**Kick-off memo: combustion boat for laboratory tube furnaces**

Our laboratory customers burn, ash and anneal samples in tube furnaces. They need an open combustion boat with a pull handle, which carries powder, foil or small parts in and brings every grain back out for weighing. We expect to sell 2,000 a year.

**What it must fit**
- It lies loose on the floor of a round furnace tube of 55 mm bore. Some sites have a 50 mm bore, and it must slide through that too.
- In either tube, at least 25 mm must stay free above the boat on the centre line for the gas.
- The even hot zone is 110 mm long, and the whole sample must lie in it. The cool zone at the mouth is 130 mm long and must take the whole boat, handle included.
- Operators push and pull with a quartz rod of 4 to 6 mm. Its end is bent down at a right angle into a tip 15 mm long, and it comes in from above.

**What it must do**
- Hold 45 ml when level, and carry 50 g.
- Go on a 100 g balance with that sample in it.
- Bear being held level by its handle, fully loaded, and a pull of 10 N along the tube if a spill has stuck it.
- Run at 1000 °C for hours, then be drawn to the cool zone in about two minutes.
- Work in oxygen, nitrogen, argon and forming gas, from 1 bar down to 0.01 mbar, without trapping gas. It is cleaned in dilute nitric or hydrochloric acid.
- Be at least 99.9% pure wherever it meets sample or gas.
- Rest within 5 degrees of level when empty on a flat bench.

**Cost**

Aim for a works cost of 25 dollars each. Process and suppliers are open.

The designer's answer:

## What the furnace and the balance leave us

The 50 mm bore governs the section. With 25 mm free for gas, nothing may stand higher than 25 mm above the tube floor. Lengthwise, the sample gets 110 mm and the whole boat 130 mm. The balance leaves 50 g for the boat itself.

There are three load cases:

- **Sliding.** A boat of 38 g with 50 g in it weighs 0.088 × 9.81 = 0.86 N, so friction stays below 1 N.
- **Stuck boat.** 10 N along the tube, through the handle.
- **Held level by the handle.** The weight hangs about 50 mm from the handle's root. This bends the handle at its root.

## A material that stands heat, acid and a quick exit

| Option | For | Against |
|---|---|---|
| Sintered alumina | bears far more than 1000 °C | the common 99.7% grade misses the purity; 3 to 4 MPa of stress per kelvin of held-back expansion |
| Nickel alloy | tough | oxidises, and misses the purity |
| Platinum | pure and tough | far beyond 25 dollars |
| Clear fused quartz | over 99.99% silica, lasting use to 1100 °C | brittle; attacked by hot alkalis |

Quartz wins on the quick exit. Its stress is 0.55 × 10⁻⁶ × 72,000 / (1 − 0.17) = 0.048 MPa per kelvin between skin and core. I allow 7 MPa for quartz with everyday scratches, which corresponds to a difference of about 145 K.

## Half a tube or a flat tray

| Option, in the 50 mm bore | Room in section | Result |
|---|---|---|
| Flat tray, 2.5 mm wall, rim at the 25 mm limit | about 460 mm² at best, 35 mm wide | needs 98 mm of inner length with square ends; fits, but has welded corners that hold residue |
| Half of a 40 mm tube | about 460 mm² | needs about 111 mm of hull, or 129 mm with an 18 mm handle |
| Half of a 45 mm tube | 608 mm² | 100 mm of hull holds 52 ml |

The tray could do the job, but it is built from plates with a weld at every corner, and the cost aim speaks against that. The 40 mm tube uses up the cool zone. I take the 45 × 2.5 mm tube. It has 5 mm of play in the smaller bore, and its rim stands 22 mm high.

At 45 ml the level stands about 2 mm below the rim, which is useful when the boat is being moved.

The round hull centres itself in the furnace tube. Its centre of mass lies about 12 mm below the hull's axis, so it rolls back upright. Feet would stop it rocking on a bench, but would add flame welds to every boat.

The 2.5 mm wall gives 17.2 cm³ × 2.2 g/cm³ = 38 g. A 3.5 mm wall would bring the boat to about 51 g and push the loaded boat just over the balance's 100 g.

## Closing the ends without corners

Flat end discs would leave a sharp inside corner and a weld all round it. Domes drawn from the tube itself have neither. Full hemispheres would hold about 50 ml. A blunter dome, R 27 at the crown running through an R 15 knuckle into the tube, gains 2 ml. It also lengthens the straight contact line from 55 to 65 mm.

The inner surface follows the same centres with radii 2.5 mm smaller, so the wall stays even.

## A handle the hook can find

A plain tab could be pushed but not pulled. A loop bent from rod needs two welds. A slice of thick tube is already a ring and needs one.

- **Hole, 11 mm.** The thickest hook has 5 mm of play, so it drops in from above with little aiming.
- **Outside diameter, 18 mm.** This leaves a 3.5 mm wall and brings the boat to 118 mm overall.
- **Height, flush with the rim.** The hook rod lies on the ring at 22 mm, and its 15 mm tip ends 7 mm above the tube floor. A ring with its top below 15 mm would ground the tip first.
- **Thickness, 4 mm.** Held level, the bending moment across the hole is 0.86 N × 59 mm = 51 N mm. Two walls of 3.5 × 4 mm have a section modulus of 18.7 mm³, which gives 2.7 MPa, or about 3 MPa after the edges are rounded. A ring as thin as the hull, 2.5 mm, would reach the full 7 MPa.

Under the 10 N pull, the ring bends by 10 × 7.25 / π = 23 N mm where the hook bears. Over 4 × 3.5² / 6 = 8.2 mm³ that is again about 3 MPa.

The pull acts 20 mm above the floor, while the contact line reaches about 31 mm ahead of the loaded centre of mass. The sliding boat therefore won't pitch unless friction exceeds a coefficient of about 1.5.

## The neck between ring and dome

A round ring touches a dome at only one point. Filler glass closes the wedges on both sides into a neck 10.5 mm wide and 4 mm thick, with R 1.5 mm blends at both ends so that no notch is left. Held level, it sees 44 N mm / 28 mm³ = 1.6 MPa. That low figure is deliberate, because a hand-made weld is the least certain place.

The load then enters the 2.5 mm dome wall. If a strip only as wide as the neck and its blends, 13.5 mm, took all the bending, it would see 42 / 14 = 3 MPa.

## Two boats from one capsule

Cutting half tubes and welding two ends into each means two long welds per boat. Instead, we close a tube at both ends into a capsule, fuse one ring slice across its tip, and split everything lengthwise. Each capsule gives two boats, so 1,000 capsules cover the year, with one dome closure per boat and one ring weld per pair.

The cut sets two sizes. A 0.5 mm blade and 0.25 mm of lapping on each face take 1 mm in all. The hull loses 0.5 mm from its 22.5 mm radius and ends at 22 mm. The ring slice starts at 9 mm and gives two rings of 4 mm. Rim and ring are lapped together, so they come out flush.

| Region of the one piece | Material | Process | What it asks of the shape |
|---|---|---|---|
| Hull | quartz glass, 45 × 2.5 mm tube | flame-closed and blown against a former, annealed, slit, lapped | round about one axis, even wall, tangent domes |
| Pull ring | quartz glass, 18 × 3.5 mm tube | sawn slice, fused on, slit with the hull | one thickness, plain round hole |
| Neck | quartz glass, 2 mm filler rod | flame weld | blends, no notch |
| Cut edges | – | broken with a diamond pad, fire-polished | R 0.6 mm |

We buy only the two tubes and the rod. The finished boat has no bought parts and no second material.

## Order of work

1. Saw and wash the ring slice and the tube.
2. Close the first dome, fuse the slice across its tip and fill the wedges.
3. Blow the second dome, leaving a 0.8 mm vent in its tip. Shut-in air could reach nearly five times its pressure at annealing heat (1423 K / 293 K). The later cut and lapping remove the vent.
4. Anneal, slit into two, lap, and break the edges.
5. Wash, fire-polish, etch briefly, and anneal again near 1150 °C.
6. Measure, check for strain in polarised light, hold each boat level by its ring under twice the working weight, and pull each ring with 10 N along the boat.

## Check against the brief

| Target | Verdict |
|---|---|
| Slides in 55 and 50 mm bores | met: 45 mm wide |
| 25 mm free above | met: 33 and 28 mm |
| Sample within 110 mm | met: room 95 mm long |
| Whole boat within 130 mm | met: 118 mm |
| Hook of 4 to 6 mm, 15 mm tip | met: 11 mm hole, tip 7 mm clear of the floor |
| 45 ml | met: about 52 ml to the brim |
| 50 g on a 100 g balance | met: 88 g together |
| Held level, loaded | met by calculation: about 3 MPa against 7, and under 5 with the sample heaped at the far end |
| 10 N pull | ring about 3 MPa; dome edge behind the neck to be worked out against 7 MPa, thickened if it exceeds that, and proved by a 10 N pull before release |
| 1000 °C for hours | met: quartz lasts at 1100 °C |
| Two-minute exit | to be tested: skin and core must stay within 145 K of each other |
| Gases, vacuum, acids | met: bare quartz, no closed hollow |
| 99.9% purity | met: over 99.99% silica |
| Level within 5 degrees, empty | met as drawn, being symmetrical from side to side, with its centre of mass above the straight contact line; uneven walls to be tested, as they may shift the centre of mass sideways by only 12 × tan 5° = 1 mm |
| 25 dollars | not costed: tube prices and flame-work hours are still needed; served by two boats per capsule, stock tube and one ring weld per pair |

These weak spots stay open:

- The boat rocks when knocked on a bench, and an unevenly spread sample tilts it. We must ask the laboratories whether that would lose them sample; if so, the boat needs a bench cradle.
- A notched or badly annealed neck can lose the ring, though a new one can be fused on. In the hand that drops a hot, loaded boat, so no boat may be released until its ring, new or re-fused, has borne twice the working weight, cold and held level.
- Hydrofluoric acid and hot alkalis attack the glass. Ash can be alkaline, so we must still ask customers what they burn.
- Salts from bare fingers make it frost and crack in very hot runs, so it needs gloves or tongs. A slip packed with each boat must say so; it is still to be added.

design.py (build123d, millimetres) builds the pieces and their assembly, and ends with product, the parts list, where each made piece names the folder of its shop programs. Its other words: order: each copy with the way it comes from, and how far; carries: the load of its use; yearly: how many are made in a year; spec: the ratings, loads, sizes and flows of such a product.

FILE: design.py
from build123d import *


# Trough: half of a closed 45 x 2.5 tube. It slides on the floor of a 60 mm furnace tube (bore 55).
LENGTH = 100
WIDTH = 45
HEIGHT = 22
WALL = 2.5
CROWN = 27  # radius over the tip of each dome
KNUCKLE = 15  # radius from the dome into the straight part
RADIUS = WIDTH / 2  # the hull is fully round underneath

# Pull ring: 18 x 3.5 tube, fused straight to one tip. Its hole takes a hook of 4 to 6 mm quartz rod.
OVERALL = 118
RING_D = OVERALL - LENGTH
RING_BORE = 11
RING_THICK = 4
RING_X = (LENGTH + RING_D) / 2
RING_DROP = RADIUS - HEIGHT + RING_THICK  # from the tube's axis to the underside of the ring

# Neck: the weld, which fills the two wedges between ring and dome
NECK_WIDTH = 10.5
BLEND = 1.5

EDGE = 0.6  # fire-polished edges
TUBE_AXIS = Axis((0, 0, RADIUS), (1, 0, 0))


def capsule_section(inset=0):
    """Half the lengthwise section of the closed tube, so far inside its skin."""
    with BuildSketch() as section:
        with Locations((LENGTH / 2 - CROWN, 0), (CROWN - LENGTH / 2, 0)):
            Circle(CROWN - inset)
        Rectangle(LENGTH - 2 * CROWN, WIDTH)
        Rectangle(LENGTH, RADIUS - inset, align=(Align.CENTER, Align.MIN), mode=Mode.INTERSECT)
        fillet(section.vertices().group_by(Axis.Y)[-1], KNUCKLE - inset)
    return section.sketch


def make_trough():
    with BuildPart() as trough:
        # Pull ring and neck
        with BuildSketch(Plane.XY.offset(RADIUS)) as plan:
            with Locations((RING_X, 0)):
                Circle(RING_D / 2)
                Rectangle(RING_D / 2 + WALL, NECK_WIDTH, align=(Align.MAX, Align.CENTER))
                Circle(RING_BORE / 2, mode=Mode.SUBTRACT)
            fillet(plan.vertices().group_by(Axis.X)[1], BLEND)
        extrude(amount=RING_DROP, both=True)
        fillet(trough.edges().filter_by(Plane.XY), EDGE)
        # Hull, blended into the neck
        with BuildSketch(Plane.XY.offset(RADIUS)):
            add(capsule_section())
        revolve(axis=TUBE_AXIS)
        fillet(trough.edges(Select.NEW), BLEND)
        # Room for the sample
        with BuildSketch(Plane.XY.offset(RADIUS)):
            add(capsule_section(WALL))
        revolve(axis=TUBE_AXIS, mode=Mode.SUBTRACT)
        # Rim, level with the top of the ring
        split(bisect_by=Plane.XY.offset(HEIGHT), keep=Keep.BOTTOM)
        fillet(trough.faces().sort_by(Axis.Z)[-1].edges(), EDGE)
    return trough.part


if __name__ == "__main__":
    assembly = Compound(children=[
        Location((0, 0, 0)) * make_trough(),  # Trough-1
    ])

product = {
    "name": "Quartz combustion boat with ring handle",
    "yearly": 2000,
    "pieces": {"Trough": {"folder": "trough", "material": "quartz glass", "finish": "clear"}},
    "order": [{"put": ["Trough-1"]}],
    "carries": [{"on": ["Trough-1"], "newtons": 0.5}],  # a sample of 50 g
    "spec": {
        "size": [OVERALL, WIDTH, HEIGHT],
        "grams": 38,
        "mates": [  # both belong to the furnace and are loose fits with no standard
            ["Trough-1", "furnace tube floor, bore 55", [0, 0, 0], [0, 0, -1]],
            ["Trough-1", "pull hook, 6 mm rod", [RING_X, 0, HEIGHT], [0, 0, 1]],
        ],
        "vacuum": ["Trough-1"],  # it lies open in the furnace's vacuum and holds none
        "mbar": 0.01,
        "wetted": ["Trough-1"],
        "meets": ["O2", "N2", "Ar", "H2", "HCl", "HNO3"],  # furnace gases, and the acids that clean it
        "range_c": [20, 1100],
        # Proof pull on the ring; sliding the loaded boat takes under 1 N
        "loads": [{"on": "Trough-1", "newtons": 10, "way": [1, 0, 0], "at": [RING_X + RING_BORE / 2, 0, HEIGHT - RING_THICK / 2]}],
    },
}
